# Small electric drone that takes off vertically and cruises on a wing

## Background
Our research group studies flight control in the change between hovering and wing-borne flight. We need a drone of our own that we can open, rewire and repair. Airframes will be altered often and sometimes broken.

## Goals
- Carry a 0.5 kg instrument below the belly, at the centre of gravity.
- Cruise for 30 minutes at 20 m/s.
- Give vertical thrust of at least 1.5 times the weight, payload included.
- Weigh about 8 kg without payload.
- Withstand 3 g in flight.
- Leave at least 250 mm between the payload's mounting face and the ground.

## Constraints
- The payload has four M3 screws on a 45 mm square and a six-pin GX12 plug.
- Span is at most 2.5 m, the width of our storage bay.
- It travels in a van with a free floor of 2.2 × 1.0 m. Whatever comes off for travel needs only hand tools, and leaves no connector that can be forgotten.
- One action from outside, clear of every propeller, stops all drives. A short circuit in one drive leaves the others powered.
- It flies in dry weather from 0 to 35 °C, and lands on short grass.
- We build three a year. Parts and materials should cost about €5,000 per aircraft, without tooling that three a year cannot repay.
- Fasteners are ISO metric.
- Our university workshop has lathes, mills, routers, saws, printers, a laser cutter, an oven, welding and an electronics bench. Outside suppliers offer castings, mouldings, composites, sheet metal, circuit boards and aircraft components.

# The design

## Weight and load cases

A first tally gives 9.5 kg before wiring, over the 8 kg aim, so I size for 10.0 kg with payload: 98 N. Three cases govern:

- **Hover:** 25 N a rotor with four rotors, and 41 N at full thrust. 4 × 41 / 98 = 1.7.
- **3 g on the wing:** 294 N of lift.
- **Cruise:** 2.27 m × 0.30 m gives 0.68 m². At 20 m/s the lift coefficient is 98 / (245 × 0.68) = 0.59, about half the 1.2 or so at which a flat-bottomed wing stalls.

## Separate rotors for hover and cruise

| Choice | Taken | Alternative | Why it loses |
|---|---|---|---|
| Lift and cruise | four fixed lift rotors, one pusher | tilting rotors | saves the pusher, but adds driven joints that must hold 41 N |
| | | tail-sitter | stands on its tail, so the belly payload turns through 90° |
| Lift propeller | 533 mm | 381 mm | ideal hover power rises by 533/381, or 40% |
| Stabilizer | high, between two fins | at boom height | lies near the rear rotors' downwash |
| Wing | skins over ribs | moulded shells | moulds are not repaid by three a year |

Four rotors have a price: losing one in hover ends the flight. Eight would add four drives to an aircraft that is already heavy. The autopilot therefore holds hover inside a geofence: within 20 m of the take-off point, below 30 m and slower than 5 m/s, in winds up to 8 m/s. A fall from 30 m takes 2.5 s and drifts at most 2.5 × (5 + 8) = 33 m. The ground is closed to people out to 80 m, which leaves 27 m for a sideways throw before the drives are cut. The change to wing-borne flight has to leave this geofence, and a wing that already carries can stretch the fall. The closed ground for it has still to be worked out; until then the aircraft only hovers.

## Fitting the propellers round the airframe

The booms are 740 mm apart. A lift propeller then passes 370 − 266.5 − 68 = 35.5 mm from the fuselage. The rotor pairs are 1,220 mm apart, with wing and pusher between them; the pusher blades stay nearly 80 mm ahead of the rear discs. The payload square is midway between the pairs, at 30% of the wing chord, and the battery's place in the nose brings the balance there.

## Booms: stiffness decides the material

Each boom is a 25 × 1.5 mm tube. Ahead of its front saddle the plain tube takes 41 N × 570 mm = 23.4 N m. With a section modulus of 614 mm³ that is 38 MPa. Glued sleeves thicken it under the saddles, and the cable slots lie in the side wall, where vertical bending is least.

Phenolic laminate would be cheaper and strong enough here, but at about 7 GPa the front arm would bend some 47 mm at full thrust. Carbon of 100 GPa bends about 3 mm. The booms are therefore carbon, and so are the airframe's other tubes and its wing and tail skins.

Two nylon collars hold each 2 mm aluminium motor plate. Over their 84 mm spacing, 41 N gives 46 MPa beside the plate's centre hole, against a yield of about 275 MPa. Dowels set collars and saddles on the boom, so the rotor axes cannot turn.

## A wing closed without moulds

Flat 0.5 mm skins are sprung over plywood ribs, to a radius of 200 mm at the least: a strain of 0.25/200 = 0.13%. The leading edge is too tight for that, so a polycarbonate strip is bent hot and laps both skins by 14 mm. Spruce strips close the rear.

The outer panels plug into the centre section on 20 mm main tubes and 10 mm rear tubes. At 3 g a panel lifts about 94 N at 350 mm, or 33 N m at the root. A doubler inside the tube keeps this near 64 MPa at the joint and 67 MPa at the lock screw's hole, before stress concentration. Where the doubler ends outboard, about 23 N m is left: up to 84 MPa in the plain tube if the skins carry none of it. Phenolic tube breaks at roughly 100 MPa, only 1.2 times as much, where aircraft practice asks 1.5.

The centre main spar bends harder still: at 10.0 kg, at most 83 N m at mid-span, over a section modulus of 302 mm³, or 275 MPa. It, the panel tubes and the doublers are therefore carbon tube with most of its fibres lengthwise, ordered for at least 500 MPa in bending: 1.8 times as much. Wiring may bring the aircraft to 11.1 kg, and the spar to 275 × 11.1 / 10.0 = 305 MPa, which still leaves 1.6 times. Before its first flight each joined wing is held upside down by its fuselage bolts and carries sandbags of three times the weighed aircraft, payload included, spread along the span.

## Tail and control surfaces

Stabilizer and fins are 5 mm sandwiches: a 4 mm plywood lattice between 0.5 mm skins. Printed caps join them into a frame. Elevator and rudders are plain 1.5 mm sheet.

Full dynamic pressure over a whole surface at 20 m/s gives a cautious hinge moment. Each servo is rated at 0.35 N m and peaks at 0.69 N m.

- **Elevator:** 6.5 N × 22 mm = 0.14 N m, or 0.19 N m at the servo at the worse end of travel.
- **Rudder:** 2.3 N × 27 mm = 0.06 N m.
- **Aileron:** 10 N × 32 mm = 0.32 N m, or 0.30 N m at the servo at the worse end of travel.

## Drives and battery

At 65% propeller efficiency, 41 N takes about 550 W, or 0.97 N m at 5,400 rpm; the lift motor peaks at 1.15 N m. Hover takes about 0.58 N m against 0.9 N m rated. The pusher needs about 0.87 N m for 38 N at 7,500 rpm, against a peak of 1.25 N m. All propellers sit directly on their motors, without reducers. Each motor has two 696 bearings.

The six-cell, 16 Ah battery holds 355 Wh and can give 240 A. All drives at their peak draw 4 × 40 + 55 = 215 A, which the 175 A main fuse carries only briefly.

The arming key breaks this supply. Pulled straight up it takes about 80 N, which can lift the aircraft while its rotors turn. A red lever is therefore pinned through the key, with its heels over the socket's flange, 18 mm ahead of the pin. Its thumb bar is 68 mm from the pin and is pushed forward and down. The push adds 14 N to the load on the heels, so it takes 18 × (80 + 14) / 68 = 25 N before friction. The lever raises the key 11 mm, and the key sits 9.5 mm deep.

## Materials and processes for three aircraft a year

| Pieces | Material | Process | What it asks of the shape |
|---|---|---|---|
| Booms, spars, legs, sleeves, tail noses | carbon fibre | sawn tube or strip, drilled or milled, with the dust drawn off | constant section |
| Wing, aileron and fixed tail skins | carbon fibre | routed, with the dust drawn off | flat, or gently sprung |
| Elevator, rudders, servo plates | carbon fibre | routed, with the dust drawn off | flat outline |
| Belly | polycarbonate | formed over one plug | 3° draft, open top |
| Hatch, nose strips | polycarbonate | bent hot | one direction of bend |
| Ribs, formers, deck, tray, cores | plywood | laser-cut | flat, glued in place |
| Wing strips, aileron spars | spruce | sawn | straight bevels |
| Clamps, saddles, caps, cowl, fairing, arming lever | PA12 | powder printing | hollows open for powder |
| Motor plates, controller trays, firewall | aluminium 6061-T6 | laser-cut, anodised | flat, 2 mm |
| Propeller plates | aluminium 6061-T6 | turned | round |
| Pushrods | stainless steel 304 | cut and threaded wire | straight |
| Power board | FR4 | etched and soldered | flat |

Motors, propellers, speed controllers, servos, hinges, connectors, battery and avionics are bought.

## Wires that follow the joints

Power and signal leads run through the wing ribs, drop to plugs beside the booms and enter through edged slots. Tail and outer panels have connectors that mate as the parts are pushed home. The power board is to give each speed controller its own fuse, 50 A for a lift drive and 60 A for the pusher; these fuses aren't in the model yet. Two hoses join the pitot tube to the airspeed sensor.

## Building it and taking it apart

Formers, payload mount, tray and deck are glued into the belly. The wing centre gets its harness before its upper skin, and is bolted on. The fitted-out booms follow, then tail and outer panels, avionics, battery and hatch. Propellers go on before the arming key, which already has its lever pinned to it.

For travel, one M3 screw frees each panel and four M4 bolts free the tail. With the lift propellers turned along the booms, the rest is 1.95 m long and 0.82 m wide. Tail and panels lie on the floor beneath it. The battery lies under a magnetic hatch.

## Against the brief

| Target | Verdict |
|---|---|
| 0.5 kg payload, M3 square, GX12 | interface met; balance to be tested on the finished aircraft |
| 30 min at 20 m/s | missed; estimated 20 min, or 28 min at 17 m/s. Is the slower flight enough for the group? If not, cruise power must fall by a third, beginning with fairings on the four round legs: 4 × 0.014 × 0.255 m² × 1.2 × 245 Pa = 4 N of drag |
| Thrust 1.5 times weight | to be checked by weighing and by measuring a rotor's thrust, since the 41 N is calculated; 1.7 before wiring, which may add 1.1 kg at most |
| 8 kg without payload | missed; estimated 9.5 kg before wiring. A smaller battery would shorten the flight: can the group accept the weight? If not, airframe and battery must shed 1.5 kg and as much again as the wiring weighs |
| 3 g | to be tested by the proof load; at most 305 MPa in the centre main spar with the heaviest wiring, against 500 MPa |
| 250 mm below the payload face | met, 282 mm |
| Span 2.5 m | met, 2.27 m |
| Van floor, hand tools, no forgotten connector | met: 1.95 × 0.82 m on 2.2 × 1.0 m, with hex keys and a 7 mm socket; tail and panel connectors mate by themselves |
| One outside action | met by calculation: about 25 N on the lever frees the key, over 200 mm from any disc; to be tried with the propellers off |
| Short circuit in one drive | separate fuses, still to be drawn; their melting curves must be compared with the main fuse's, then a short tested |
| 0 to 35 °C, dry | to be tested, controller cooling above all |
| Landing on short grass | to be tested |
| €5,000, three a year | not costed; flat parts, printing and a single belly plug serve it, but the carbon tube and sheet have still to be priced |
| ISO metric fasteners | M2 to M5, except fourteen 2.2 mm tapping screws in servo frames and aileron horns. May they stay? If not, M2 screws in inserts must replace them |
| Open, rewire, repair | hatch, cowl, booms, tail and panels come off; drawing new leads through the closed wing centre has still to be tried |

The main trade-off is the carbon airframe: it has the stiffness for free flight, but is dearer than phenolic and about 0.3 kg heavier.

The model that follows has no remedy yet for the cruise power or the weight, and no drive fuses. I release no powered run before the lever has freed the key with the propellers off, and no free flight before the wing has held its proof load, thrust and balance are measured and the geofence is set. The change to wing-borne flight waits until its own closed ground is worked out.

design.py (build123d, millimetres) builds the pieces and their assembly, and ends with product, the parts list, where each made piece names the folder of its shop programs. Its other words: bodies: what moves as one, the first standing still; joins: how the copies of a body hold; joints: a tree, each at 0 in the pose drawn; loops: pins that close a linkage; cables: drawn only; order: each copy with the way it comes from, and how far; show: about six seconds of the product at work; yearly: how many are made in a year; spec: the ratings, loads, sizes and flows of such a product; drives: what moves each axis; tools: tool points with their payload; balances: it walks, flies, swims or balances. Part 1 of 4:

FILE: design.py
"""Twin-boom VTOL fixed-wing drone: four lift rotors, a pusher, and a high tail of flat sandwich panels."""

import math
from bisect import bisect
from collections import namedtuple
from functools import cache
from itertools import accumulate

from build123d import *


# x points to the right wing and y forward, from the rear lift motors. Heights named _UP count from the boom axis.
SIDES = (-1, 1)
BOND = 0.1  # glue line
CARBON = "carbon fibre CFRP"
MOULDED = "PC"
STRIP = "spruce"
CORE = "plywood"
SKIN, CORE_T, PLY = 0.5, 4, 3
M3_CLEAR, M4_CLEAR, WASHER_T = 3.4, 4.5, 0.8
LEAD_IN = 0.5
SLIT = 2  # a collar still grips when its bore is printed 0.25 large
EDGING = 1  # rubber lining of the cable openings

# Booms
BOOM_SPACING, BOOM_Z = 740, 338
BOOM_X = BOOM_SPACING / 2
BOOM_D, BOOM_WALL, BOOM_AFT = 25, 1.5, -466
ROTOR_BASE, BOOM_FORE = 1220, 1280  # front rotors and boom noses
SLOT_L, SLOT_W, MOTOR_SLOT_Y = 32, 12, 9  # cable slots in the inboard wall
FEED_SLOTS = (528, 582)
BOOM_SLOTS = (MOTOR_SLOT_Y, *FEED_SLOTS, ROTOR_BASE + MOTOR_SLOT_Y)
TAIL_BOLTS, TAIL_BOLT_HOLE = (-442, -402), 4.3
PLUG_FORE, PLUG_GROOVE, PLUG_FLANGE, PLUG_KEY = -394, (8, 6), 2, (6, 4)  # anti-crush plug, and the notch that clocks it
TAIL_JOINT, TAIL_CONNECTOR = BOOM_AFT - PLUG_FLANGE, (10, 11, 8)  # mates as the tail is pushed home
CLOCK_PIN, CLOCK_HOLE = (4, 10), 4.05  # dowels that set motor clamps and saddles on the boom
SLEEVE_D, SLEEVE_WALL, REAR_SLEEVE = 30, 2.4, (346, 510)
FRONT_SLEEVE = (610, 650)

# Legs
LEG_STATIONS = (319, 1100)
LEG_CLAMP, LEG_CLAMP_H, LEG_SCREW_PITCH, CLAMP_GAP = 52, 21, 38, 1
LEG_D, LEG_WALL, LEG_L, LEG_SPLAY = 14, 1.5, 310, 3.5
SOCKET_D, SOCKET_DOWN, LEG_NUT_DOWN = 23, 50, 7.5
CLAMP_POCKET, CLAMP_FLOOR = (47, 26), 2.5
FOOT_D, FOOT_NECK, FOOT_H, FOOT_BORE = 22, 17, 33, 13.5
FOOT_DOWN = (BOOM_Z - FOOT_D / 2) / math.cos(math.radians(LEG_SPLAY))

# Motor mounts
MOUNT_W, MOUNT_L, MOUNT_T = 42, 100, 2
CLAMP_L, CLAMP_UP, CLAMP_DOWN = 16, 19, 18.5
CLAMP_Y = (MOUNT_L - CLAMP_L) / 2
EAR_X, EAR_D, EAR_UP, EAR_DOWN, EAR_NUT_DOWN = 22.3, 12, 9, 14, 10
ESC_TRAY_W, TAB_REACH, TAB_Y = 30, 33, (-30, 0)
LIFT_ESC, CAPACITORS = (26, 60, 10), (13, 54, 13)
PHASE_X, PHASE_YS = 24, (-14, -10.5, -7)

# Motors: bell diameter, lamination stack, stator teeth, magnets
Motor = namedtuple("Motor", "d stack teeth magnets")
LIFT = Motor(65, 7, 24, 28)
CRUISE = Motor(49, 20, 12, 14)
MOTOR_PCD, MOTOR_SHAFT, MOTOR_SPOKES = 32, 6, 8  # base: 4 x M3 on a 32 circle
MOTOR_SEAT, MOTOR_BASE_T, STACK_Z, OVER_STACK = 4.5, 8, 10, 17
BEARING_D, BEARING_W, BEARING_TUBE = 15, 5, 20  # 696 ZZ
MOTOR_HOLES = [(MOTOR_PCD / 2 * math.cos(math.radians(a)), MOTOR_PCD / 2 * math.sin(math.radians(a))) for a in range(45, 360, 90)]

# Propellers; the seat has a 4 mm pilot and 2 x M3, 12 apart
LIFT_PROP_D, LIFT_PROP_POSES = 533, (-17, 33.5, 60, -60)
CRUISE_PROP_D, CRUISE_PITCH = 381, -1.5
HUB_D, HUB_L, HUB_T, HUB_PILOT, HUB_SCREW_PITCH, HUB_SCREW_HOLE, PROP_PLATE_T = 23, 44, 5, 4, 12, 3.2, 2
# radius, leading edge (ahead, up), trailing edge (ahead, up), thickness
BLADE = [(8, 7.5, 0, -7.5, 0, 4.4), (18, 9.5, 0, -9.5, 0, 4.6), (32, 9.5, 0.8, -10.5, -0.8, 4.8), (52, 12, 2.5, -22, -6.5, 4.8), (76, 15, 3.5, -33, -11.5, 4.4),
         (110, 16, 3.5, -30, -9, 3.6), (150, 15, 3.5, -25, -5.5, 3), (200, 12, 3, -17, -2.5, 2.3), (240, 9.5, 2.5, -11, -0.5, 1.7),
         (258, 8, 2.5, -9, 0, 1.4), (264, 5.5, 2, -7.5, 0.3, 1.1), (266.5, 1.5, 1.5, -4, 0.8, 0.6)]
BLADE_FOIL = [(0, 0), (0.1, 0.7), (0.35, 1), (0.7, 0.72), (1, 0)]  # share of the chord, share of the thickness

# Tail panels: two skins on a lattice core with a square spar
PANEL_T = CORE_T + 2 * SKIN
NOSE_STRIP = [(0, -2.5), (3, -1.9), (5, -0.7), (5, 0.7), (3, 1.9), (0, 2.5)]
NOSE_L, BAR, HINGE_BAR, SQUARE_WALL, LEAD_HOLE = 5, 5, 14, 0.8, 5
LEAD_SLOT = (11, 5)  # passes a three-pin servo plug, 7.9 x 2.7
STAB_UP, STAB_TE, STAB_CHORD, STAB_SPAN, STAB_SOCKET = 244, -569, 122, 676, 8
STAB_L, STAB_SETBACK, STAB_SPAR_Y, STAB_BAYS = STAB_SPAN + 2 * STAB_SOCKET, 3, 75, 12
SURFACE_T = 1.5
ELEVATOR_SPAN, ELEVATOR_CHORD, ELEVATOR_ROD_X, ELEVATOR_HINGES = 662, 40, 2, (-275, -113, 113, 275)
CLIP_X, CLIP, CLIP_Y = 187, (12, 12, 5), 7
FIN_TE, FIN_ROOT_UP, FIN_H, FIN_ROOT_CHORD, FIN_SWEEP, FIN_SPAR_Y = -535, 14, 219, 145, 19.5, 54
FIN_TIP_CHORD = FIN_ROOT_CHORD - FIN_H * math.tan(math.radians(FIN_SWEEP))
FIN_NOSE_L = round(FIN_H / math.cos(math.radians(FIN_SWEEP))) - 3
FIN_CHANNEL, FIN_EXIT = 8, 208  # cable way
RUDDER_CHORD, RUDDER_FOOT_UP, RUDDER_H, RUDDER_ROD_UP, RUDDER_HINGES_UP = 50, 4, 187, 86, (35, 125, 174)
CAP_UP, CAP_H = 247, 35
CAP_X, CAP_WALL = STAB_SPAN / 2, 1.6
# y, width of the top, depth of the lip along the stabilizer, width of the skirt
CAP_ROWS = [(-597, 24.5, 5, 5), (-572, 30, 10, 10.5), (-545, 35, 10, 10.5), (-508, 39.5, 10, 10.5), (-481, 40.5, 10, 10.5), (-460, 38, 10, 10.5),
            (-450, 34.5, 10, 10.5), (-443, 29, 10, 10.5)]
ROOT_Y, ROOT_D, ROOT_UP, ROOT_LIP, ROOT_GRIP, ROOT_RAKE, ROOT_RECESS = (-496, -376), 33, 28, 12, 29, 22, 18

# Control runs, in the frame of their hinge line: x along it, y forward, z out of the face that carries the servo
HINGE_W, HINGE_L, HINGE_T, HINGE_GAP, KNUCKLE_D, HINGE_PIN = 20, 36, 1, 4, 2.8, 1.2
SERVO, SERVO_X, SERVO_Y, SERVO_EARS = (26.5, 23, 12), -4.5, 49, 32  # 12 mm micro servo
SERVO_MID_Y, SERVO_Z, SERVO_EAR_X = SERVO_Y + 5.5, SERVO[2] / 2, -11
SPLINE_D, SPLINE_TEETH, SPLINE_END = 5, 25, -1  # 25-tooth servo spline
FRAME_X, FRAME_Y, FRAME_H, FRAME_BEVEL = (-40, 15), (35, 81), 6, 2.5
SERVO_PLATE, SERVO_PLATE_X, SERVO_SCREW_PITCH = (16, 40, SURFACE_T), -18, 30
SERVO_LEAD, SERVO_PLAY, SERVO_PINCH = (-27, 37), 0.25, 0.3
SERVO_PLUG, SERVO_PLUG_AT, LEAD_EXIT = (28, 8.5, 4), (-6, 27), (32, 38)  # each servo is plugged to an extension that enters the skin
ARM_L, LEVER_T, PIN_D, PIN_HOLE = 16, 2, 1.5, 1.55
HORN_Y, HORN_HOLES, HORN_BASE, HORN_SCREW_PITCH, HORN_SCREW_HOLE = -24, (19, 24, 29), (17, 10, 2), 10.5, 2.4
LINK_L, ARM_CLEVIS_L, HORN_CLEVIS_L, CLEVIS_W, CLEVIS_GRIP = 73, 30, 22, 4, 8
FERRULE, PIN_HEAD, PIN_GROOVE, PIN_CLIP = (5, 6), (3, 0.6), 1.2, (3.25, 0.3)  # DIN 6799 clip 1.2
ROD_D, ROD_THREAD = 2, 13
ROD_L = LINK_L - ARM_CLEVIS_L - HORN_CLEVIS_L + 2 * CLEVIS_GRIP

# Wing
WING_TE, WING_UP, CHORD = 400, 27, 300
WING_Z = BOOM_Z + WING_UP
LOWER_NOSE = [(200, 10), 1, (7, 80), 1]  # straight lengths and (radius, angle) bends
UPPER_CURVE = [1, (7, 54), 1, (60, 22), 1, (240, 14), 1, (585, 13)]
LOWER_SKIN_END, UPPER_SKIN_START = 3, 4  # steps of the section: the skins take only its gentle bends, and the nose strip the rest
NOSE_LAPS, TRAILING_STRIP = (3.5, 3), (5, 14)  # degrees of the lower and the upper skin that the nose strip covers: 14 mm each
CENTRE_SPAN, PANEL_SPAN, PANEL_GAP = 820, 690, 0.3
PANEL_X = (CENTRE_SPAN + PANEL_SPAN) / 2 + PANEL_GAP
Spar = namedtuple("Spar", "y z d joiner")
MAIN, REAR = Spar(212, 17.7, 22, 200), Spar(80, 9.7, 12, 120)
SPAR_WALL, JOINER_STEP, JOINER_WALL, TIP_SOCKET = 0.9, 2, 1, 8
DOUBLER_D, DOUBLER_WALL, DOUBLER_X = 17.8, 1.4, (-90, 120)  # the joiner alone carries the wing's bending across the root
CENTRE_RIBS = [s * x for x in (36, 173, 310) for s in SIDES]
PANEL_RIBS = [(PANEL_SPAN - PLY) * (k / 5 - 0.5) for k in range(6)]  # the first is the root rib
WINDOW_FLOOR, WING_RUN, WING_PLUG, WING_PLUG_FLANGE = 5, 14, (15, 19, 9), (2, 31, 17)
RIB_WINDOW = [(105, WINDOW_FLOOR), (195, WINDOW_FLOOR), (195, 29), (150, 26), (105, 19)]
HARD_XS, HARD_W, BOLT_X, BOLT_YS, BOLT_SEAT, BOLT_BORE = (-BOOM_X, 0, BOOM_X), 56, 21, (93, 230), 12, 9.6
LOCK_SEAT, LOCK_HOLE, LOCK_BORE = 31.3, 3.2, 6.5
SADDLE_L, SADDLE_D, SADDLE_DECK, PINCH_W, PINCH_DOWN = 20, 38, 11, 14, 24
SADDLE_BOSS = 10
DROP_X, HARNESS_Y, HARNESS_L, HARNESS_W, DROP_W = 289, 155, 84, 66, 20
BOOM_PLUG_X, BOOM_PLUG_YS, CRADLE_WALL = 304, (FEED_SLOTS[0], WING_TE + HARNESS_Y, FEED_SLOTS[1]), 1.5  # rear motor, signals, front motor
CRUISE_HOLE = (17, 164, 22, 28)  # x, y, width, length in the upper shell
AILERON_HINGE_Y, AILERON_SPAN, AILERON_LEAN, AILERON_HINGES = 62, PANEL_SPAN - 4, 25, (-270, -90, 90, 270)
AILERON_HORN_X = -LEAD_EXIT[0]
AILERON_RIBS = (-(AILERON_SPAN - PLY) / 2, *AILERON_HINGES, (AILERON_SPAN - PLY) / 2)
PANEL_TAIL, AILERON_NOSE = AILERON_HINGE_Y + HINGE_GAP / 2, AILERON_HINGE_Y - HINGE_GAP / 2
BACKING_X, BACKING_Y = 8, (90, 146)
TIP_WALL = 1.6
# y, reach beyond the panel, underside, top
TIP_ROWS = [(0, 12, -0.5, 2), (40, 20, -0.5, 11), (80, 26, -0.5, 20), (130, 31, -0.5, 29.5), (175, 33, -0.5, 34.5), (215, 32, -0.5, 36), (250, 27, -0.5, 33.5),
            (275, 20, 0, 28.5), (291, 12, 2, 21), (301, 3, 7, 16)]

# Fuselage
HULL_W, HULL_DOWN, HULL_UP, HULL_FULL, HULL_DRAFT = 68, 80, 52, (2.6, 3.2), 3
BELLY_Y, BELLY_WALL, PRINT_WALL, SEAM = (405, 1250), 1.3, 1.3, 0.3
HATCH_CURVE = [1, (75, 14), 1, (41, 60), 1, (149, 26), 1, (41, 60), 1, (75, 14), 1]
HATCH_RAKE, HATCH_LIP, BOW_W, BOW_YS, GRIP, GRIP_Y = 3, 4.5, 7, (757, 930, 1230), (24, 30, 15), 767
FAIRING_SEAT, FAIRING_POST, FAIRING_WEB, PHASE_ARCH, GPS_HOLE = 27, 13, 1.6, (16, 14), 14
FAIRING_END, FLANGE, CRUISE_UP, FIREWALL_PITCH = WING_TE + CHORD + SEAM, 7, 42, 42
COWL_Y, COWL_FOOT, COWL_SCREW_X, COWL_BORE = (701, 745), 3.5, 57, 8.2
COWL_WEB, COWL_RIB, COWL_RIB_UP = 8, 2, 10  # they lead the arming key's push and pull from its socket to the screw post and the side wall
# y, half width, depth or height
BELLY_ROWS = [(375, 18, 8), (405, 26, 15), (460, 44, 43), (520, 58, 65), (590, 66, 77), (650, HULL_W, HULL_DOWN), (950, HULL_W, HULL_DOWN), (1365, HULL_W, HULL_DOWN)]
FAIRING_ROWS = [(WING_TE, 36, 75, 5), (450, 39, 75, 4.2), (540, 50, 75, 3), (630, 63, 67, 2.7), (675, 67, 56, 2.6), (FAIRING_END, HULL_W, HULL_UP, 2.6)]
NOSE_TIP, NOSE_DOME = 1405, 140
SPIGOT, PITOT_D, PITOT_L, STATIC_PORTS, STATIC_BARB = 10, 4, 100, 32, (6, 9)  # the static ports lie 8 diameters behind the tip
PAYLOAD_Y, PAYLOAD_PITCH, PAYLOAD_DOWN, PAYLOAD_POST, PAYLOAD_WEB = ROTOR_BASE / 2, 45, 83, 9, 3  # 4 x M3 on a 45 square, under the centre of gravity
PAYLOAD_SOCKET_Y, PAYLOAD_SOCKET_D, PAYLOAD_BOSS, PAYLOAD_SOCKET_DOWN = 652, 12, 17, 81  # GX12 panel socket
FORMERS, TRAY_Y, TRAY_W, TRAY_DOWN = (668, 780, 890, 1015, 1232), (632, 1238), 94, 46  # the second and third former carry the tray under board and autopilot
DECK_Y, BAY_W, BAY_Y, BEAM_Y = (415, 1238), 100, (704, 1226), (605, FORMERS[0] - CORE_T / 2 - BOND)
MAGNET_D, MAGNET_H, RAIL_X, MAGNET_YS, DOWEL_YS, DOWEL_D = 6, 3, 58, (770, 1205), (795, 1180), 3  # about 28 N in all
RAIL_SLOT, RAIL_SLOT_YS = (110, 7), (865, 995, 1113)
T_NUTS = {3: (4.2, 10, PLY), 4: (5.5, 14, CORE_T)}  # thread: barrel, flange, board
BATTERY, BATTERY_Y, STRAP = (76, 190, 64), 1127, (20, 1.2)  # the battery brings the centre of gravity midway between the rotors
STRAP_YS, STRAP_TAIL = (BATTERY_Y - 50, BATTERY_Y + 50), 25
STOP, STOP_TAB, STOP_YS = (60, 14), 40, [BATTERY_Y + s * ((BATTERY[1] + PLY) / 2 + 0.5) for s in SIDES]
# Board, autopilot, fuse and battery plug lie under the hatch; radio and cruise controller are reached when the cowl is off
BOARD, BOARD_Y, BOARD_SPACER = (70, 124, 1.6), 812, 5
BOARD_HOLES = [(0, -57), (-29, -12), (29, -12), (0, 57)]
XT60, XT60_PITCH, XT60_HOLE, LIFT_PLUG_X = (8.2, 15.6, 24), 7.2, 4.5, 27
MOTOR_PLUGS = [*[(s * LIFT_PLUG_X, y) for y in (-38.5, 14.5) for s in SIDES], (15.5, -26)]
BATTERY_PADS, LUG_TURNS, TERMINAL_HOLE = [(18.5, 37), (28.5, 54)], (0, 90), 5.3
LUG_RING, LUG_T, LUG_BARREL, LUG_REACH = 11, 1.2, (8, 12), 10.5  # upright M5 lug for 8 AWG
BOARD_PLUGS, PAYLOAD_PLUG = [(-27, 56), (-17, -19), (-12, 56)], (-14, -56)  # two servo rails and the autopilot
AUTOPILOT, AUTOPILOT_AT, DAMPER = (44, 85, 14), (-10, 925), (10, 6)
RADIO, RADIO_AT, AIRSPEED, AIRSPEED_AT = (24, 40, 10), (-34.5, 727), (20, 22, 9), (-30, 988)
QS10, QS10_PITCH, BATTERY_PLUG_AT = (33, 16, 60), 16, (24, 990)
FUSE, FUSE_AT = (18, 50, 18), (40, 920)
ARMING_AT, ARMING_UP, ANTENNA_AT, ANTENNA_UP = (FUSE_AT[0], sum(COWL_Y) / 2), 54, (-20, sum(COWL_Y) / 2), 56
KEY_PIN, KEY_PIN_UP, KEY_CHEEK, KEY_BAR_UP = (5, 22), 14, 3, 50
KEY_LEVER = [(-9, -11.8), (21, -11.8), (21, -7), (14, 8), (44, 60), (38, 64), (-9, 4)]  # y and z from the pin; the heel is the second corner
GPS_Y, GPS_UP, GPS_D = 585, 76, 50
CRUISE_ESC, CRUISE_ESC_AT = (46, 58, 12), (2, 672)

ON_FLOOR = (Align.CENTER, Align.CENTER, Align.MIN)
HANGING = (Align.CENTER, Align.CENTER, Align.MAX)
ALONG_X, ALONG_Y = (0, 90, 0), (90, 0, 0)
FORWARD = Plane((0, 0, 0), x_dir=(0, 1, 0), z_dir=(0, 0, 1))
CUT = Mode.SUBTRACT


# ---------------------------------------------------------------- features that many pieces share

def block(x, y, z, mode=Mode.ADD):
    """A box between the limits x, y and z, in the part that is being built."""
    with Locations((min(x), min(y), min(z))):
        Box(abs(x[1] - x[0]), abs(y[1] - y[0]), abs(z[1] - z[0]), align=Align.MIN, mode=mode)


def upright(d, spots, z, mode=CUT):
    """Round holes or bosses at the spots (x, y), between the heights z."""
    with Locations(*[(x, y, min(z)) for x, y in spots]):
        Cylinder(d / 2, abs(z[1] - z[0]), align=ON_FLOOR, mode=mode)


def lengthwise(d, y, z=0, x=0, mode=CUT):
    """A round hole or boss along y."""
    with Locations((x, sum(y) / 2, z)):
        Cylinder(d / 2, abs(y[1] - y[0]), rotation=ALONG_Y, mode=mode)


def crosswise(d, x, y=0, z=0, mode=CUT):
    """A round hole or boss along x."""
    with Locations((sum(x) / 2, y, z)):
        Cylinder(d / 2, abs(x[1] - x[0]), rotation=ALONG_X, mode=mode)


def mouth(d, at, way):
    """The lead-in of a bore of diameter d, whose mouth lies at `at` and looks along `way`."""
    add(Solid.make_cone(d / 2 + LEAD_IN + 0.2, d / 2 - 0.2, LEAD_IN + 0.4, Plane(Vector(at) + Vector(way) * 0.2, z_dir=-Vector(way))), mode=CUT)


def nut_pockets(flats, spots, z):
    with BuildSketch(Plane.XY.offset(min(z))) as pockets:
        with Locations(*spots):
            RegularPolygon((flats + 0.2) / 2, 6, major_radius=False, rotation=30)
    extrude(pockets.sketch, abs(z[1] - z[0]), mode=CUT)


def window(x, y, radius, mode=CUT):
    """A rounded rectangle between the limits x and y, in the sketch that is being drawn."""
    with Locations((sum(x) / 2, sum(y) / 2)):
        RectangleRounded(abs(x[1] - x[0]), abs(y[1] - y[0]), radius, mode=mode)


def holes(d, spots):
    with Locations(*spots):
        Circle(d / 2, mode=CUT)


def rounded_polygon(corners, radius):
    with BuildSketch() as sketch:
        Polygon(*corners, align=None)
        fillet(sketch.vertices(), radius)
    return sketch.sketch


def tube(d, wall, x):
    """A length of tube along x."""
    with BuildPart() as part:
        with BuildSketch(Plane.YZ.offset(x[0])):
            Circle(d / 2)
            Circle(d / 2 - wall, mode=CUT)
        extrude(amount=x[1] - x[0])
    return part.part


def mirrored(piece):
    with BuildPart() as part:
        add(piece)
        mirror(about=Plane.YZ, mode=Mode.REPLACE)
    return part.part


def around(half):
    return (-half, half)


# ---------------------------------------------------------------- sculpted bodies

def hoop(x, y0, y1, z0, z1, n, mid, slope, side):
    """The outline across X at x: y0 to y1 wide at height mid, z0 to z1 high, as full as n (above, below), with draft."""
    y, half, edges = (y0 + y1) / 2, (y1 - y0) / 2, []
    for high, power in zip((z1 - mid, z0 - mid), n):
        lean = min(slope * abs(high), 0.6 * half)
        turns = [k * math.pi / 400 for k in range(401)]
        rise = [abs(math.sin(t)) ** (2 / power) if 0 < k < 400 else 0 for k, t in enumerate(turns)]
        fine = [Vector(x, y + (half - lean * r) * math.copysign(abs(math.cos(t)) ** (2 / power), math.cos(t)), mid + high * r) for t, r in zip(turns, rise)]
        run = [0, *accumulate((b - a).length for a, b in zip(fine, fine[1:]))]
        spots = [(bisect(run, s := run[-1] * k / 12) - 1, s) for k in range(1, 12)]
        points = [fine[0], *(fine[i] + (fine[i + 1] - fine[i]) * ((s - run[i]) / (run[i + 1] - run[i])) for i, s in spots), fine[-1]]
        ways = [Vector(0, -lean, way * high).normalized() * (run[-1] / 12) for way in (1, -1)]
        edges.append(Edge.make_spline(points, ways, parameters=list(range(13)), scale=False))
    return Wire([edges[side < 0], Edge.make_line((x, y0, mid), (x, y1, mid))] if side else edges)


def dome(row, depth):
    """Rows that close an end over depth."""
    x, y0, y1, z0, z1, above, below, mid = row
    return [(x + depth * (1 - math.sqrt(1 - f * f)), y0 * f, y1 * f, mid + (z0 - mid) * f, mid + (z1 - mid) * f, above, below, mid)
            for f in (0.12, 0.2, 0.3, 0.4, 0.5, 0.6, 0.7, 0.8, 0.87, 0.93, 0.97, 0.99, 1)]


def even(rows, count=0):
    """Rows at even steps, on curves that pass through the given ones and never overshoot them."""
    steps = [math.hypot(b[0] - a[0], max(abs(v - u) for u, v in zip(a[1:5], b[1:5]))) for a, b in zip(rows, rows[1:])]
    rates = [[(v - u) / h for u, v in zip(a, b)] for a, b, h in zip(rows, rows[1:], steps)]
    slopes = [rates[0], *([2 * p * q / (p + q) if p * q > 0 else 0 for p, q in zip(a, b)] for a, b in zip(rates, rates[1:])), rates[-1]]
    out, count = [], count or min(max(round(sum(steps) / 15), 20), 40)
    for i in range(count):
        s, k = i * sum(steps) / (count - 1), 0
        while k < len(steps) - 1 and s > steps[k]:
            s, k = s - steps[k], k + 1
        t, h = s / steps[k], steps[k]
        out.append([(1 + 2 * t) * (1 - t) ** 2 * a + t * (1 - t) ** 2 * h * p + t * t * (3 - 2 * t) * b + t * t * (t - 1) * h * q
                    for a, b, p, q in zip(rows[k], rows[k + 1], slopes[k], slopes[k + 1])])
    return out


def body(rows, wall=0.0, nose=0, side=0, draft=HULL_DRAFT, at=FORWARD):
    """A smooth solid through rows (x, y0, y1, z0, z1, n above, n below, mid), with a dome of depth `nose` at its far end.
    With wall: the room inside it. side: 1 or -1 gives only what lies above or below mid."""
    if wall:
        pairs = [(rows[max(k - 1, 0)], rows[min(k + 1, len(rows) - 1)]) for k in range(len(rows))]
        rows = [(r[0], *(r[i] + wall * math.hypot(1, (b[i] - a[i]) / (b[0] - a[0])) * (1 if i % 2 else -1) for i in range(1, 5)), *r[5:]) for r, (a, b) in zip(rows, pairs)]
        rows = [(rows[0][0] - 1, *rows[0][1:]), *rows[1:-1], (rows[-1][0] + (-wall if nose else 1), *rows[-1][1:])]
    if nose:
        rows = [*rows[:-1], *reversed(dome(rows[-1], wall - nose))]
    slope = math.tan(math.radians(draft))
    return Solid.make_loft([at * hoop(*r[:5], r[5:7], r[7] - side * bool(wall), slope, side) for r in even(rows)])


def slice_of(solid, plane):
    """The face in which a plane cuts a solid, laid flat."""
    with BuildPart():
        cut = section(solid, plane, mode=Mode.PRIVATE)
    return plane.to_local_coords(cut.faces()[0])


# ---------------------------------------------------------------- wing section

def walk(start, heading, steps):
    """The places and headings along a skin's outer face; steps are straight lengths and (radius, angle) bends to the left."""
    nodes = [(Vector(start), heading)]
    for step in steps:
        at, heading = nodes[-1]
        radius, angle = step if isinstance(step, tuple) else (0, 0)
        length = 2 * radius * math.sin(math.radians(angle / 2)) if angle else step
        nodes.append((at + Vector(length, 0).rotate(Axis.Z, heading + angle / 2), heading + angle))
    return nodes


def skin_edges(path, inset):
    """The lines and arcs that run `inset` inside a skin's outer face."""
    nodes = walk(*path)
    points = [at + Vector(0, inset).rotate(Axis.Z, heading) for at, heading in nodes]
    return [Edge.make_tangent_arc(a, Vector(1, 0).rotate(Axis.Z, heading), b) if isinstance(step, tuple) else Edge.make_line(a, b)
            for step, (_, heading), a, b in zip(path[2], nodes, points, points[1:])]


def lower_path(tail=0):
    return ((tail, 0), 0, [CHORD - tail - walk((0, 0), 0, LOWER_NOSE)[-1][0].X, *LOWER_NOSE])


def upper_path(tail=0):
    nose = walk(*lower_path())[-1][0]
    at, heading = walk(nose, 90, UPPER_CURVE)[-1]
    return (nose, 90, [*UPPER_CURVE, (tail - at.X) / math.cos(math.radians(heading))])


def lower_skin_path(tail=0):
    start, heading, steps = lower_path(tail)
    return (start, heading, steps[:LOWER_SKIN_END])


def upper_skin_path(tail=0):
    return (*walk(*upper_path(tail))[UPPER_SKIN_START], upper_path(tail)[2][UPPER_SKIN_START:])


def nose_path():
    """Round the leading edge, one thickness outside the skins, and over both of them."""
    out, (flat, (lower_r, lower_angle), *lower), upper_r = SKIN + BOND / 2, lower_path()[2], UPPER_CURVE[UPPER_SKIN_START + 1][0]
    at, heading = walk((0, 0), 0, [flat, (lower_r, lower_angle - NOSE_LAPS[0])])[-1]
    steps = [1, (lower_r, NOSE_LAPS[0]), *lower[:-1], lower[-1] + UPPER_CURVE[0], *UPPER_CURVE[1:UPPER_SKIN_START + 1], (upper_r, NOSE_LAPS[1]), 1]
    return (at - Vector(1, out).rotate(Axis.Z, heading), heading, [(step[0] + out, step[1]) if isinstance(step, tuple) else step for step in steps])


TRAILING_EDGE, TRAILING_HEADING = walk(*upper_path())[-1]
TRAILING_SLOPE = TRAILING_HEADING - 180


def roof(y):
    """The height of what is glued under the upper skin's straight rear part."""
    slope = math.radians(TRAILING_SLOPE)
    return TRAILING_EDGE.Y + y * math.tan(slope) - (SKIN + BOND / 2) / math.cos(slope)


def between_skins(foot, lean=0):
    """The lower and the upper end of a line from skin to skin, which leans aft."""
    lean, slope = (math.tan(math.radians(angle)) for angle in (lean, TRAILING_SLOPE))
    y = foot - lean * (roof(foot) - SKIN) / (1 + lean * slope)
    return [(foot, SKIN), (y, roof(y))]


def filler(rear, front):
    """The corners of the section between two such lines."""
    return [rear[0], *front, rear[1]]


AILERON_FRONT, AILERON_SPAR_BACK = (between_skins(AILERON_NOSE - t, AILERON_LEAN) for t in (0, PLY))
TRAILING_SECTION = filler(*(between_skins(y) for y in TRAILING_STRIP))
WEB_SECTION = filler(between_skins(PANEL_TAIL), between_skins(PANEL_TAIL + PLY))
AILERON_SPAR_SECTION = filler(AILERON_SPAR_BACK, AILERON_FRONT)
AILERON_RIB_SECTION = filler(between_skins(TRAILING_STRIP[1]), AILERON_SPAR_BACK)


def aileron_path():
    """Flat, from the top of the aileron's spar down the wing's slope."""
    length = AILERON_FRONT[1][0] / math.cos(math.radians(TRAILING_SLOPE))
    return (TRAILING_EDGE + Vector(length, 0).rotate(Axis.Z, TRAILING_SLOPE), TRAILING_HEADING, [length])


def shell_section(path):
    outer, inner = skin_edges(path, 0), skin_edges(path, SKIN)
    with BuildSketch() as sketch:
        with BuildLine():
            add(outer + inner)
            Line(outer[0] @ 0, inner[0] @ 0)
            Line(outer[-1] @ 1, inner[-1] @ 1)
        make_face()
    return sketch.sketch


def airfoil(inset, y):
    """The wing's section, `inset` inside its surface, between the stations y."""
    tail = 8 if inset > 0 else -1
    edges = skin_edges(lower_path(tail), inset) + skin_edges(upper_path(tail), inset)
    with BuildSketch() as sketch:
        with BuildLine():
            add(edges)
            Line(edges[-1] @ 1, edges[0] @ 0)
        make_face()
        with Locations((sum(y) / 2, 0)):
            Rectangle(y[1] - y[0], 100, mode=Mode.INTERSECT)
    return sketch.sketch


def spanwise(sketch, span):
    """A section (y, z) drawn out along x, to both sides."""
    with BuildPart() as part:
        with BuildSketch(Plane.YZ):
            add(sketch)
        extrude(amount=span / 2, both=True)
    return part.part


# ---------------------------------------------------------------- booms, legs and motor mounts

CLAMP_PINS = [y + end * CLAMP_Y for y in (0, ROTOR_BASE) for end in SIDES]
SADDLE_PINS = [WING_TE + y for y in BOLT_YS]


def make_boom():
    """Its slots, its notch and the motor clamps' pin holes look along +x, which is inboard."""
    with BuildPart() as part:
        with BuildSketch(Plane.XZ.offset(-BOOM_FORE)):
            Circle(BOOM_D / 2)
            Circle(BOOM_D / 2 - BOOM_WALL, mode=CUT)
        extrude(amount=BOOM_FORE - BOOM_AFT)
        with BuildSketch(Plane.YZ):
            with Locations(*[(y, 0) for y in BOOM_SLOTS]):
                SlotOverall(SLOT_L, SLOT_W)
            with Locations((BOOM_AFT, 0)):
                SlotCenterToCenter(2 * PLUG_KEY[1], PLUG_KEY[0])
        extrude(amount=BOOM_D, mode=CUT)
        for y in TAIL_BOLTS:
            crosswise(TAIL_BOLT_HOLE, around(BOOM_D), y)
        for y in CLAMP_PINS:
            crosswise(CLOCK_HOLE, (0, BOOM_D), y)
        for y in SADDLE_PINS:
            crosswise(CLOCK_HOLE, around(BOOM_D), y)
    return part.part


def make_slot_edging():
    with BuildPart() as part:
        with BuildSketch(Plane.YZ):
            SlotOverall(SLOT_L, SLOT_W)
            SlotOverall(SLOT_L - 2 * EDGING, SLOT_W - 2 * EDGING, mode=CUT)
        extrude(amount=BOOM_D)
        lengthwise(BOOM_D + EDGING, around(SLOT_L), mode=Mode.INTERSECT)
        lengthwise(BOOM_D - 2 * BOOM_WALL - EDGING, around(SLOT_L))
    return part.part


def sleeve(ends, pin):
    with BuildPart() as part:
        add(tube(SLEEVE_D, SLEEVE_WALL, ends))
        lengthwise(CLOCK_HOLE, around(SLEEVE_D), x=pin)
    return part.part


def make_rear_sleeve():
    return sleeve(REAR_SLEEVE, SADDLE_PINS[0])


def make_front_sleeve():
    return sleeve(FRONT_SLEEVE, SADDLE_PINS[1])


def connector_pocket(way):
    """Seats one half of the tail connector against a shoulder, with a gap for its leads; way: 1 ahead of the joint, -1 behind it."""
    length, width, height = TAIL_CONNECTOR
    block(around(width / 2 + BOND), (TAIL_JOINT, TAIL_JOINT + way * length), around(height / 2 + BOND), CUT)
    block(around(PLUG_GROOVE[0] / 2), (TAIL_JOINT, TAIL_JOINT + way * 2 * length), around(height / 2 - 1), CUT)


def make_tail_plug():
    """Keeps the tail bolts from crushing the boom, and carries the tail's socket. Its flange stops on the boom's end,
    its key lies in the boom's notch, and the servo leads lie in its grooves."""
    radius, back = BOOM_D / 2 - BOOM_WALL - BOND, TAIL_JOINT + TAIL_CONNECTOR[0] + 1.5
    with BuildPart() as part:
        lengthwise(2 * radius, (TAIL_JOINT, PLUG_FORE), mode=Mode.ADD)
        chamfer(part.edges().sort_by(Axis.Y)[-1], LEAD_IN)
        block((0, BOOM_D / 2 - 0.6), (BOOM_AFT, BOOM_AFT + PLUG_KEY[1]), around(PLUG_KEY[0] / 2 - BOND))
        lengthwise(BOOM_D - 0.4, (TAIL_JOINT, BOOM_AFT), mode=Mode.ADD)
        connector_pocket(1)
        for s in SIDES:
            block(around(PLUG_GROOVE[0] / 2), (back, PLUG_FORE), (s * (radius - PLUG_GROOVE[1]), s * BOOM_D), CUT)
        block(around(PLUG_GROOVE[0] / 2), (back, TAIL_BOLTS[0] - 5), around(BOOM_D), CUT)
        block(around(radius - 3), (TAIL_BOLTS[0] + 7, TAIL_BOLTS[1] - 7), around(BOOM_D), CUT)
        for y in TAIL_BOLTS:
            crosswise(M4_CLEAR, around(BOOM_D), y)
    return part.part


def make_boom_cap():
    with BuildPart() as part:
        Cylinder(BOOM_D / 2, 6, align=ON_FLOOR)
        fillet(part.edges().sort_by(Axis.Z)[-1], 5)
        upright(BOOM_D - 2 * BOOM_WALL + 0.6, [(0, 0)], (-12, 0), Mode.ADD)
        upright(BOOM_D - 2 * BOOM_WALL - 3, [(0, 0)], (-12, 2))
    return part.part


LEG_SCREWS = [(sx * LEG_SCREW_PITCH / 2, sy * LEG_SCREW_PITCH / 2) for sx in SIDES for sy in SIDES]


def make_leg_clamp_cap():
    with BuildPart() as part:
        with BuildSketch(Plane.XY.offset(CLAMP_GAP / 2)):
            RectangleRounded(LEG_CLAMP, LEG_CLAMP, 4)
        extrude(amount=LEG_CLAMP_H - CLAMP_GAP / 2)
        chamfer(part.edges().group_by(Axis.Z)[-1], 0.6)
        with BuildSketch():
            RectangleRounded(*CLAMP_POCKET, 3)
        extrude(amount=LEG_CLAMP_H - CLAMP_FLOOR, mode=CUT)
        lengthwise(BOOM_D, around(LEG_CLAMP))
        with Locations(*[(x, y, LEG_CLAMP_H) for x, y in LEG_SCREWS]):
            CounterSinkHole(M4_CLEAR / 2, 4.5, counter_sink_angle=90)
    return part.part


def make_leg_clamp():
    """The lower half; its socket leans toward +x, which is outboard."""
    splay = Plane.XY.rotated((0, -LEG_SPLAY, 0))
    with BuildPart() as part:
        with BuildSketch(Plane.XY.offset(-LEG_CLAMP_H)):
            RectangleRounded(LEG_CLAMP, LEG_CLAMP, 4)
        extrude(amount=LEG_CLAMP_H - CLAMP_GAP / 2)
        chamfer(part.edges().group_by(Axis.Z)[0], 0.6)
        with BuildSketch(splay.offset(-SOCKET_DOWN)):
            Circle(SOCKET_D / 2)
        extrude(amount=SOCKET_DOWN - LEG_CLAMP_H + 3)
        fillet(part.edges().filter_by(GeomType.CIRCLE).sort_by(Axis.Z)[0], 1.5)
        with BuildSketch(splay.offset(LEG_L - FOOT_DOWN)):
            Circle(LEG_D / 2 + BOND)
        extrude(amount=-SOCKET_DOWN, mode=CUT)
        mouth(LEG_D + 2 * BOND, splay.z_dir * -SOCKET_DOWN, -splay.z_dir)
        with BuildSketch():
            RectangleRounded(*CLAMP_POCKET, 3)
            Rectangle(SOCKET_D, LEG_CLAMP, mode=CUT)
        extrude(amount=CLAMP_FLOOR - LEG_CLAMP_H, mode=CUT)
        lengthwise(BOOM_D, around(LEG_CLAMP))
        upright(M4_CLEAR, LEG_SCREWS, (-LEG_CLAMP_H, 0))
        nut_pockets(7, LEG_SCREWS, (-LEG_CLAMP_H, -LEG_NUT_DOWN))
    return part.part


def make_leg():
    return tube(LEG_D, LEG_WALL, (0, LEG_L))


def make_foot():
    radius, top = FOOT_D / 2, FOOT_H - FOOT_D / 2
    with BuildPart() as part:
        with BuildSketch(Plane.XZ):
            with BuildLine():
                RadiusArc((0, -radius), (radius, 0), -radius)
                TangentArc((radius, 0), (FOOT_NECK / 2, top), tangent=(0, 1))
                Polyline((FOOT_NECK / 2, top), (FOOT_BORE / 2, top), (FOOT_BORE / 2, 0), (0, 0), (0, -radius))
            make_face()
        revolve(axis=Axis.Z)
    return part.part


def make_motor_clamp():
    """A slit collar with its pinch ear on -x, which is outboard."""
    ear = [(-EAR_X, 0)]
    with BuildPart() as lug:
        with BuildSketch(Plane.XY.offset(-EAR_DOWN)):
            with Locations((-EAR_X + EAR_D / 2, 0)):
                SlotOverall(2 * EAR_D, EAR_D)
        extrude(amount=EAR_UP + EAR_DOWN)
        fillet(lug.edges().group_by(Axis.Z)[0] + lug.edges().group_by(Axis.Z)[-1], 2)
    with BuildPart() as part:
        block(around(MOUNT_W / 2), around(CLAMP_L / 2), (-CLAMP_DOWN, CLAMP_UP))
        fillet(part.edges().filter_by(Axis.Y), 1.5)
        add(lug.part)
        lengthwise(BOOM_D + 0.05, around(CLAMP_L))
        for s in SIDES:
            mouth(BOOM_D + 0.05, (0, s * CLAMP_L / 2, 0), (0, s, 0))
        block((-MOUNT_W, 0), around(CLAMP_L), around(SLIT / 2), CUT)
        upright(5, [(0, 0)], (-CLAMP_DOWN, CLAMP_UP))  # M4 heat-set inserts
        crosswise(CLOCK_PIN[0] + BOND, (0, MOUNT_W))
        upright(M3_CLEAR, ear, (-EAR_DOWN, EAR_UP))
        upright(6.4, ear, (EAR_UP, CLAMP_UP))
        nut_pockets(5.5, ear, (-CLAMP_DOWN, -EAR_NUT_DOWN))
    return part.part


def make_motor_plate():
    with BuildPart() as part:
        with BuildSketch():
            RectangleRounded(MOUNT_W, MOUNT_L, 2)
            holes(14, [(0, 0)])
            holes(M3_CLEAR, MOTOR_HOLES)
            holes(M4_CLEAR, [(0, s * CLAMP_Y) for s in SIDES])
        extrude(amount=MOUNT_T)
    return part.part


def make_controller_tray():
    """Carries and cools the speed controller; the motor's phases pass through its inboard tab."""
    half, end = ESC_TRAY_W / 2, MOUNT_L / 2
    with BuildPart() as part:
        with BuildSketch():
            add(rounded_polygon([(-half, -end), (half, -end), (half, TAB_Y[0]), (TAB_REACH, TAB_Y[0]), (TAB_REACH, TAB_Y[1]), (half, TAB_Y[1]), (half, end), (-half, end)], 3))
            holes(M4_CLEAR, [(0, s * CLAMP_Y) for s in SIDES])
            window((PHASE_X - 6, PHASE_X + 4), (PHASE_YS[0] - 3, PHASE_YS[-1] + 3), 2)
        extrude(amount=MOUNT_T)
    return part.part


# ---------------------------------------------------------------- motors and propellers (bought)

def bearing_heights(motor):
    return (1.5, STACK_Z + motor.stack + 1 - BEARING_W)


def motor_vents():
    """Between the screws, in the cruise motor's base and in the firewall."""
    with BuildSketch() as sketch:
        with PolarLocations(MOTOR_PCD / 2 + 0.5, 4):
            SlotOverall(13, 6, rotation=90)
    return sketch.sketch


def make_motor_base(motor):
    radius, top = motor.d / 2 - 0.5, bearing_heights(motor)[1] + BEARING_W
    with BuildPart() as part:
        Cylinder(radius, MOTOR_BASE_T, align=ON_FLOOR)
        chamfer(part.edges().sort_by(Axis.Z)[0], 1)
        upright(2 * radius - 3, [(0, 0)], (MOTOR_SEAT, MOTOR_BASE_T))
        with Locations((0, 0, MOTOR_SEAT)):
            with PolarLocations(radius - 1, MOTOR_SPOKES, 180 / MOTOR_SPOKES):
                Box(5, 6, 2, align=ON_FLOOR, mode=CUT)  # cooling slots
        upright(BEARING_TUBE, [(0, 0)], (0, top), Mode.ADD)
        upright(BEARING_D - 2.5, [(0, 0)], (0, top))
        upright(BEARING_D, [(0, 0)], (0, bearing_heights(motor)[0] + BEARING_W))
        upright(BEARING_D, [(0, 0)], (top - BEARING_W, top))
        upright(3, MOTOR_HOLES, (0, MOTOR_SEAT))
        if motor is CRUISE:
            extrude(motor_vents(), MOTOR_SEAT, mode=CUT)
            block(around(PHASE_ARCH[0] / 2 - 1), (-radius + 4, -radius), (MOTOR_SEAT, MOTOR_BASE_T), CUT)  # the phases leave at the rim
    return part.part


def make_motor_stator(motor):
    tip = motor.d / 2 - 3.4
    root = tip - 9
    coil = 2 * root * math.tan(math.pi / motor.teeth) - 0.6
    with BuildPart() as part:
        upright(2 * root + 0.4, [(0, 0)], (STACK_Z, STACK_Z + motor.stack), Mode.ADD)
        with Locations((0, 0, STACK_Z + motor.stack / 2)):
            with PolarLocations(root + 3.5, motor.teeth):
                Box(8, coil, motor.stack + 2.4)  # windings
            with PolarLocations(tip - 0.9, motor.teeth):
                Box(1.4, coil + 1, motor.stack)  # pole shoes
        upright(BEARING_TUBE, [(0, 0)], (0, STACK_Z + motor.stack))
    return part.part


def make_motor_bearing():
    with BuildPart() as part:
        with BuildSketch(Plane.XZ):
            with Locations((MOTOR_SHAFT / 2, 0)):
                Rectangle((BEARING_D - MOTOR_SHAFT) / 2, BEARING_W, align=Align.MIN)
            with Locations(*[((BEARING_D + MOTOR_SHAFT) / 4, z) for z in (0, BEARING_W)]):
                Rectangle(2, 0.6, mode=CUT)  # shields
        revolve(axis=Axis.Z)
    return part.part


def make_motor_bell(motor):
    """Spoked bell with its magnets, shaft and retaining clip."""
    radius, top = motor.d / 2, motor.stack + OVER_STACK
    rim, hub = STACK_Z + motor.stack + 2, top - 5.4
    with BuildPart() as part:
        upright(motor.d, [(0, 0)], (STACK_Z - 0.7, rim), Mode.ADD)
        chamfer(part.edges().sort_by(Axis.Z)[-1], 0.6)
        upright(motor.d - 3, [(0, 0)], (0, rim))
        with Locations((0, 0, STACK_Z)):
            with PolarLocations(radius - 2.1, motor.magnets):
                Box(1.6, 0.72 * math.pi * (motor.d - 6) / motor.magnets, motor.stack, align=ON_FLOOR)
        for k in range(MOTOR_SPOKES):
            with BuildSketch(Plane.XZ.rotated((0, 0, (k + 0.4) * 360 / MOTOR_SPOKES))):
                Polygon((HUB_D / 2 - 1, top - 4), (radius - 3, rim - 0.2), (radius - 1, rim - 1), (radius - 1, rim + 0.6), (HUB_D / 2 - 1, top - 1), align=None)
            extrude(amount=1.5, both=True)
        upright(HUB_D, [(0, 0)], (hub, top), Mode.ADD)
        upright(MOTOR_SHAFT - 0.03, [(0, 0)], (0, hub), Mode.ADD)
        upright(MOTOR_SHAFT + 2.5, [(0, 0)], (0.7, bearing_heights(motor)[0] - 0.05), Mode.ADD)
        upright(MOTOR_SHAFT + 2, [(0, 0)], (bearing_heights(motor)[1] + BEARING_W + 0.05, hub), Mode.ADD)
        upright(HUB_PILOT - 0.05, [(0, 0)], (top, top + HUB_T + PROP_PLATE_T - 0.5), Mode.ADD)
        upright(3, HUB_SCREWS, (hub, top))
    return part.part


HUB_SCREWS = [(s * HUB_SCREW_PITCH / 2, 0) for s in SIDES]


def make_propeller(diameter, hand, pitch=1):
    """Two twisted blades on a flat hub; hand 1 turns anticlockwise about z."""
    sections = []
    for radius, lead_y, lead_z, trail_y, trail_z, thick in even(BLADE, 36):
        size = diameter / LIFT_PROP_D
        lead, trail = (Vector(radius, hand * y, pitch * z) * size + Vector(0, 0, HUB_T / 2) for y, z in ((lead_y, lead_z), (trail_y, trail_z)))
        up = (lead - trail).cross(Vector(hand, 0, 0)).normalized() * thick * size / 2
        faces = [[lead + (trail - lead) * f + up * s * t for f, t in BLADE_FOIL] for s in SIDES]
        sections.append(Wire([Edge.make_spline(points) for points in faces]))
    with BuildPart() as part:
        with BuildSketch():
            Ellipse(HUB_L / 2, HUB_D / 2)
        extrude(amount=HUB_T)
        with PolarLocations(0, 2):
            add(Solid.make_loft(sections))
        upright(HUB_PILOT, [(0, 0)], (0, HUB_T))
        upright(HUB_SCREW_HOLE, HUB_SCREWS, (0, HUB_T))
    return part.part


def make_propeller_plate():
    with BuildPart() as part:
        Cylinder(HUB_D / 2, PROP_PLATE_T, align=ON_FLOOR)
        chamfer(part.edges().sort_by(Axis.Z)[-1], LEAD_IN)
        upright(HUB_PILOT, [(0, 0)], (0, PROP_PLATE_T))
        upright(HUB_SCREW_HOLE, HUB_SCREWS, (0, PROP_PLATE_T))
    return part.part


# ---------------------------------------------------------------- tail

STAB_LEAD = (ELEVATOR_ROD_X + SERVO_LEAD[0], SERVO_LEAD[1] - HINGE_GAP / 2)
FIN_LEAD = (LEAD_EXIT[1] - HINGE_GAP / 2, RUDDER_ROD_UP - LEAD_EXIT[0] - FIN_ROOT_UP)
FIN_OUTLINE = [(0, 0), (FIN_ROOT_CHORD, 0), (FIN_TIP_CHORD, FIN_H), (0, FIN_H)]
STAB_SPAR_L, FIN_SPAR_L = STAB_L - 2 * BAR - 1, FIN_H - 2 * BAR - 1


def stabilizer_layer(setback):
    with BuildSketch() as sketch:
        with Locations((0, setback)):
            Rectangle(STAB_L, STAB_CHORD - NOSE_L - setback, align=(Align.CENTER, Align.MIN))
        with Locations(STAB_LEAD):
            SlotOverall(*LEAD_SLOT, mode=CUT)
    return sketch.sketch


def make_stabilizer_top_skin():
    with BuildPart() as part:
        extrude(stabilizer_layer(0), SKIN)
    return part.part


def make_stabilizer_bottom_skin():
    with BuildPart() as part:
        extrude(stabilizer_layer(STAB_SETBACK), SKIN)
    return part.part


def make_stabilizer_core():
    """Ribs and hinge backing in one lattice, left solid under the servo."""
    bay, edge = (STAB_L - 3 * BAR) / STAB_BAYS, CORE_T / 2 + BAR
    with BuildPart() as part:
        with BuildSketch():
            add(stabilizer_layer(STAB_SETBACK))
            with Locations((0, STAB_SPAR_Y)):
                Rectangle(STAB_SPAR_L + 1, CORE_T + BOND, mode=CUT)
            for k in range(-STAB_BAYS // 2, STAB_BAYS // 2):
                x = (k * bay + BAR / 2, (k + 1) * bay - BAR / 2)
                window(x, (STAB_SPAR_Y + edge, STAB_CHORD - NOSE_L - BAR), 3)
                if k != -1:
                    window((x[0] + 14 * (k == 0), x[1]), (STAB_SETBACK + HINGE_BAR, STAB_SPAR_Y - edge), 3)
        extrude(amount=CORE_T)
    return part.part


def square_spar(length):
    with BuildPart() as part:
        with BuildSketch(Plane.YZ):
            Rectangle(CORE_T, CORE_T)
            Rectangle(CORE_T - 2 * SQUARE_WALL, CORE_T - 2 * SQUARE_WALL, mode=CUT)
        extrude(amount=length)
    return part.part


def nose_strip(length):
    with BuildPart() as part:
        with BuildSketch(Plane.YZ):
            Polygon(*NOSE_STRIP, align=None)
        extrude(amount=length)
    return part.part


def make_stabilizer_spar():
    return square_spar(STAB_SPAR_L)


def make_stabilizer_nose():
    return nose_strip(STAB_L)


def make_fin_spar():
    return square_spar(FIN_SPAR_L)


def make_fin_nose():
    return nose_strip(FIN_NOSE_L)


def fin_skin(lead_height):
    with BuildPart() as part:
        with BuildSketch():
            Polygon(*FIN_OUTLINE, align=None)
            with Locations((FIN_LEAD[0], lead_height)):
                SlotOverall(*LEAD_SLOT, rotation=90, mode=CUT)
        extrude(amount=SKIN)
    return part.part


def make_fin_outer_skin():
    return fin_skin(FIN_LEAD[1])


def make_fin_inner_skin():
    return fin_skin(FIN_EXIT)


def make_fin_core():
    """A lattice with a channel from its foot, in which the servo leads climb."""
    rear = FIN_SPAR_Y + CORE_T / 2 + BAR
    with BuildPart() as part:
        with BuildSketch():
            Polygon(*FIN_OUTLINE, align=None)
            with Locations((FIN_SPAR_Y, FIN_H / 2)):
                Rectangle(CORE_T + BOND, FIN_SPAR_L + 1, mode=CUT)
            window((FIN_LEAD[0] - FIN_CHANNEL / 2, FIN_LEAD[0] + FIN_CHANNEL / 2), (-BAR, FIN_H - BAR), 3)
            for low, high in ((16, 62), (80, 165)):
                front = [FIN_ROOT_CHORD - 6 - v * math.tan(math.radians(FIN_SWEEP)) for v in (low, high)]
                add(rounded_polygon([(rear, low), (front[0], low), (front[1], high), (rear, high)], 3), mode=CUT)
            for low, high in ((BAR, 100), (105, FIN_H - BAR)):
                window((HINGE_BAR, FIN_LEAD[0] - FIN_CHANNEL / 2 - BAR), (low, high), 3)
        extrude(amount=CORE_T)
    return part.part


def horn_screws(x=0):
    return [(x + s * HORN_SCREW_PITCH / 2, HORN_Y - 1) for s in SIDES]

def control_surface(x, chord):
    """A flat panel behind its hinge line, drilled for the horn at x = 0."""
    with BuildPart() as part:
        with BuildSketch():
            window(x, (-HINGE_GAP / 2 - chord, -HINGE_GAP / 2), 1, Mode.ADD)
            holes(HORN_SCREW_HOLE, horn_screws())
        extrude(amount=SURFACE_T)
    return part.part


def make_elevator():
    return control_surface([s * ELEVATOR_SPAN / 2 - ELEVATOR_ROD_X for s in SIDES], ELEVATOR_CHORD)


def make_rudder():
    foot = RUDDER_ROD_UP - RUDDER_FOOT_UP
    return control_surface((foot - RUDDER_H, foot), RUDDER_CHORD)


@cache
def make_right_corner_cap():
    """Joins stabilizer and fin over a hollow gusset; x counts from its inboard edge, z from its top."""
    fin, top = BOOM_X - CAP_X, STAB_UP - CAP_UP
    skirt, slot = fin + PANEL_T, PANEL_T / 2 + BOND
    with BuildPart() as part:
        for y, width, lip, foot in even(CAP_ROWS):
            with BuildSketch(Plane.XZ.offset(-y)) as outline:
                Polygon((0, 0), (0, -lip), (5, -lip), (skirt - foot, -CAP_H), (skirt, -CAP_H), (width, 0), align=None)
                fillet(outline.vertices().group_by(Axis.Y)[-1].sort_by(Axis.X)[-1], 8)
                fillet(outline.vertices().group_by(Axis.Y)[0], 2)
                fillet(outline.vertices().group_by(Axis.X)[0].sort_by(Axis.Y)[-1], 1)
        loft()
        block((-1, STAB_SOCKET), (STAB_TE - BOND, STAB_TE + STAB_CHORD + BOND), (top + BOND, top - PANEL_T - BOND), CUT)
        with BuildSketch(Plane.YZ.offset(fin)):
            with Locations((FIN_TE - BOND, FIN_ROOT_UP - CAP_UP)):
                Polygon(*[(u + (NOSE_L + 0.6) * (u > 0), v) for u, v in FIN_OUTLINE], align=None)
        extrude(amount=slot, both=True, mode=CUT)
        inner, outer = STAB_SOCKET + CAP_WALL, fin - slot - CAP_WALL
        with BuildSketch(Plane.XZ.offset(-CAP_ROWS[1][0] + 3)):
            add(rounded_polygon([(inner, -2), (inner, -11), (outer, -30), (outer, -12), (21, -2)], 1))
        extrude(amount=-(CAP_ROWS[-1][0] - CAP_ROWS[1][0] - 2), mode=CUT)
        with BuildSketch(Plane.XZ.offset(-CAP_ROWS[0][0] + 1)):
            add(rounded_polygon([(7, -3.5), (10, -8), (skirt - 5, -32), (skirt - 3, -31), (22, -3.5)], 0.6))
        extrude(amount=-24, mode=CUT)
        block((15, fin - 0.5), (-535, -462), (-2.5, -12), CUT)
        crosswise(LEAD_HOLE, (0, fin), FIN_TE + FIN_LEAD[0], FIN_ROOT_UP + FIN_EXIT - CAP_UP)
    return part.part


def make_left_corner_cap():
    return mirrored(make_right_corner_cap())


def make_fin_root():
    """A teardrop socket for the boom's end, slotted for the fin and open at the rear; a thin wall in it carries the tail's plug."""
    radius, corner = ROOT_D / 2, Vector(ROOT_LIP / 2, ROOT_UP)
    touch = Vector(radius, 0).rotate(Axis.Z, math.degrees(math.atan2(corner.Y, corner.X) - math.acos(radius / corner.length)))
    with BuildPart() as part:
        with BuildSketch(Plane.XZ.offset(-ROOT_Y[1])) as outline:
            Circle(radius)
            Polygon((touch.X, touch.Y), (corner.X, corner.Y), (-corner.X, corner.Y), (-touch.X, touch.Y), align=None)
            fillet(outline.vertices().group_by(Axis.Y)[-1], 1.5)
        extrude(amount=ROOT_Y[1] - ROOT_Y[0])
        fillet(part.edges().group_by(Axis.Y)[0] + part.edges().group_by(Axis.Y)[-1], 1.2)
        split(bisect_by=Plane((0, ROOT_Y[0], 0), z_dir=Vector(0, 1, 0).rotate(Axis.X, -ROOT_RAKE)))
        lengthwise(BOOM_D + 2 * BOND, (TAIL_JOINT, ROOT_Y[1]))
        lengthwise(BOOM_D + 2 * BOND, (ROOT_Y[0] - ROOT_D, TAIL_JOINT - 3))
        length, width, height = TAIL_CONNECTOR
        block(around(width / 2 + CAP_WALL), (TAIL_JOINT, TAIL_JOINT - length - CAP_WALL), around(height / 2 + CAP_WALL))
        connector_pocket(-1)
        mouth(BOOM_D + 2 * BOND, (0, ROOT_Y[1], 0), (0, 1, 0))
        block(around(PANEL_T / 2 + BOND), (ROOT_Y[0], FIN_TE + FIN_ROOT_CHORD + NOSE_L + 0.5), (FIN_ROOT_UP, ROOT_UP), CUT)
        for y in TAIL_BOLTS:
            crosswise(M4_CLEAR, around(ROOT_D), y)
            for s in SIDES:
                crosswise(ROOT_RECESS, (s * ROOT_GRIP / 2, s * ROOT_D), y)
    return part.part


def make_lead_clip():
    with BuildPart() as part:
        Box(*CLIP, align=HANGING)
        fillet(part.edges().filter_by(Axis.X).group_by(Axis.Z)[0], 1.5)
        block(around(CLIP[0]), (0.5, 4), (-3.2, 0), CUT)
    return part.part


# ---------------------------------------------------------------- control runs

SERVO_SCREWS = [(SERVO_PLATE_X, SERVO_MID_Y + s * SERVO_SCREW_PITCH / 2) for s in SIDES]


def hinge_leaf(side):
    with BuildPart() as part:
        with BuildSketch(Plane.XY.offset(-HINGE_T / 2)) as leaf:
            Rectangle(HINGE_W, HINGE_L / 2 - KNUCKLE_D / 2 - 0.2, align=(Align.CENTER, Align.MIN if side > 0 else Align.MAX))
            fillet(leaf.vertices().group_by(Axis.Y)[-1 if side > 0 else 0], 2)
            holes(1.8, [(x, side * y) for x in (-6.5, 0, 6.5) for y in (5, 12.5)])
        extrude(amount=HINGE_T)
    return part.part.translate((0, side * (KNUCKLE_D / 2 + 0.2), 0))


def make_fixed_leaf():
    """With the two outer knuckles and the pin."""
    with BuildPart() as part:
        add(hinge_leaf(1))
        for s in SIDES:
            x = (s * HINGE_W / 4, s * HINGE_W / 2)
            crosswise(KNUCKLE_D, x, mode=Mode.ADD)
            block(x, (0, KNUCKLE_D), around(HINGE_T / 2))
        crosswise(HINGE_PIN, around(HINGE_W / 2), mode=Mode.ADD)
    return part.part


def make_moving_leaf():
    x = around(HINGE_W / 4 - 0.1)
    with BuildPart() as part:
        add(hinge_leaf(-1))
        crosswise(KNUCKLE_D, x, mode=Mode.ADD)
        block(x, (-KNUCKLE_D, 0), around(HINGE_T / 2))
        crosswise(HINGE_PIN + 0.06, x)
    return part.part
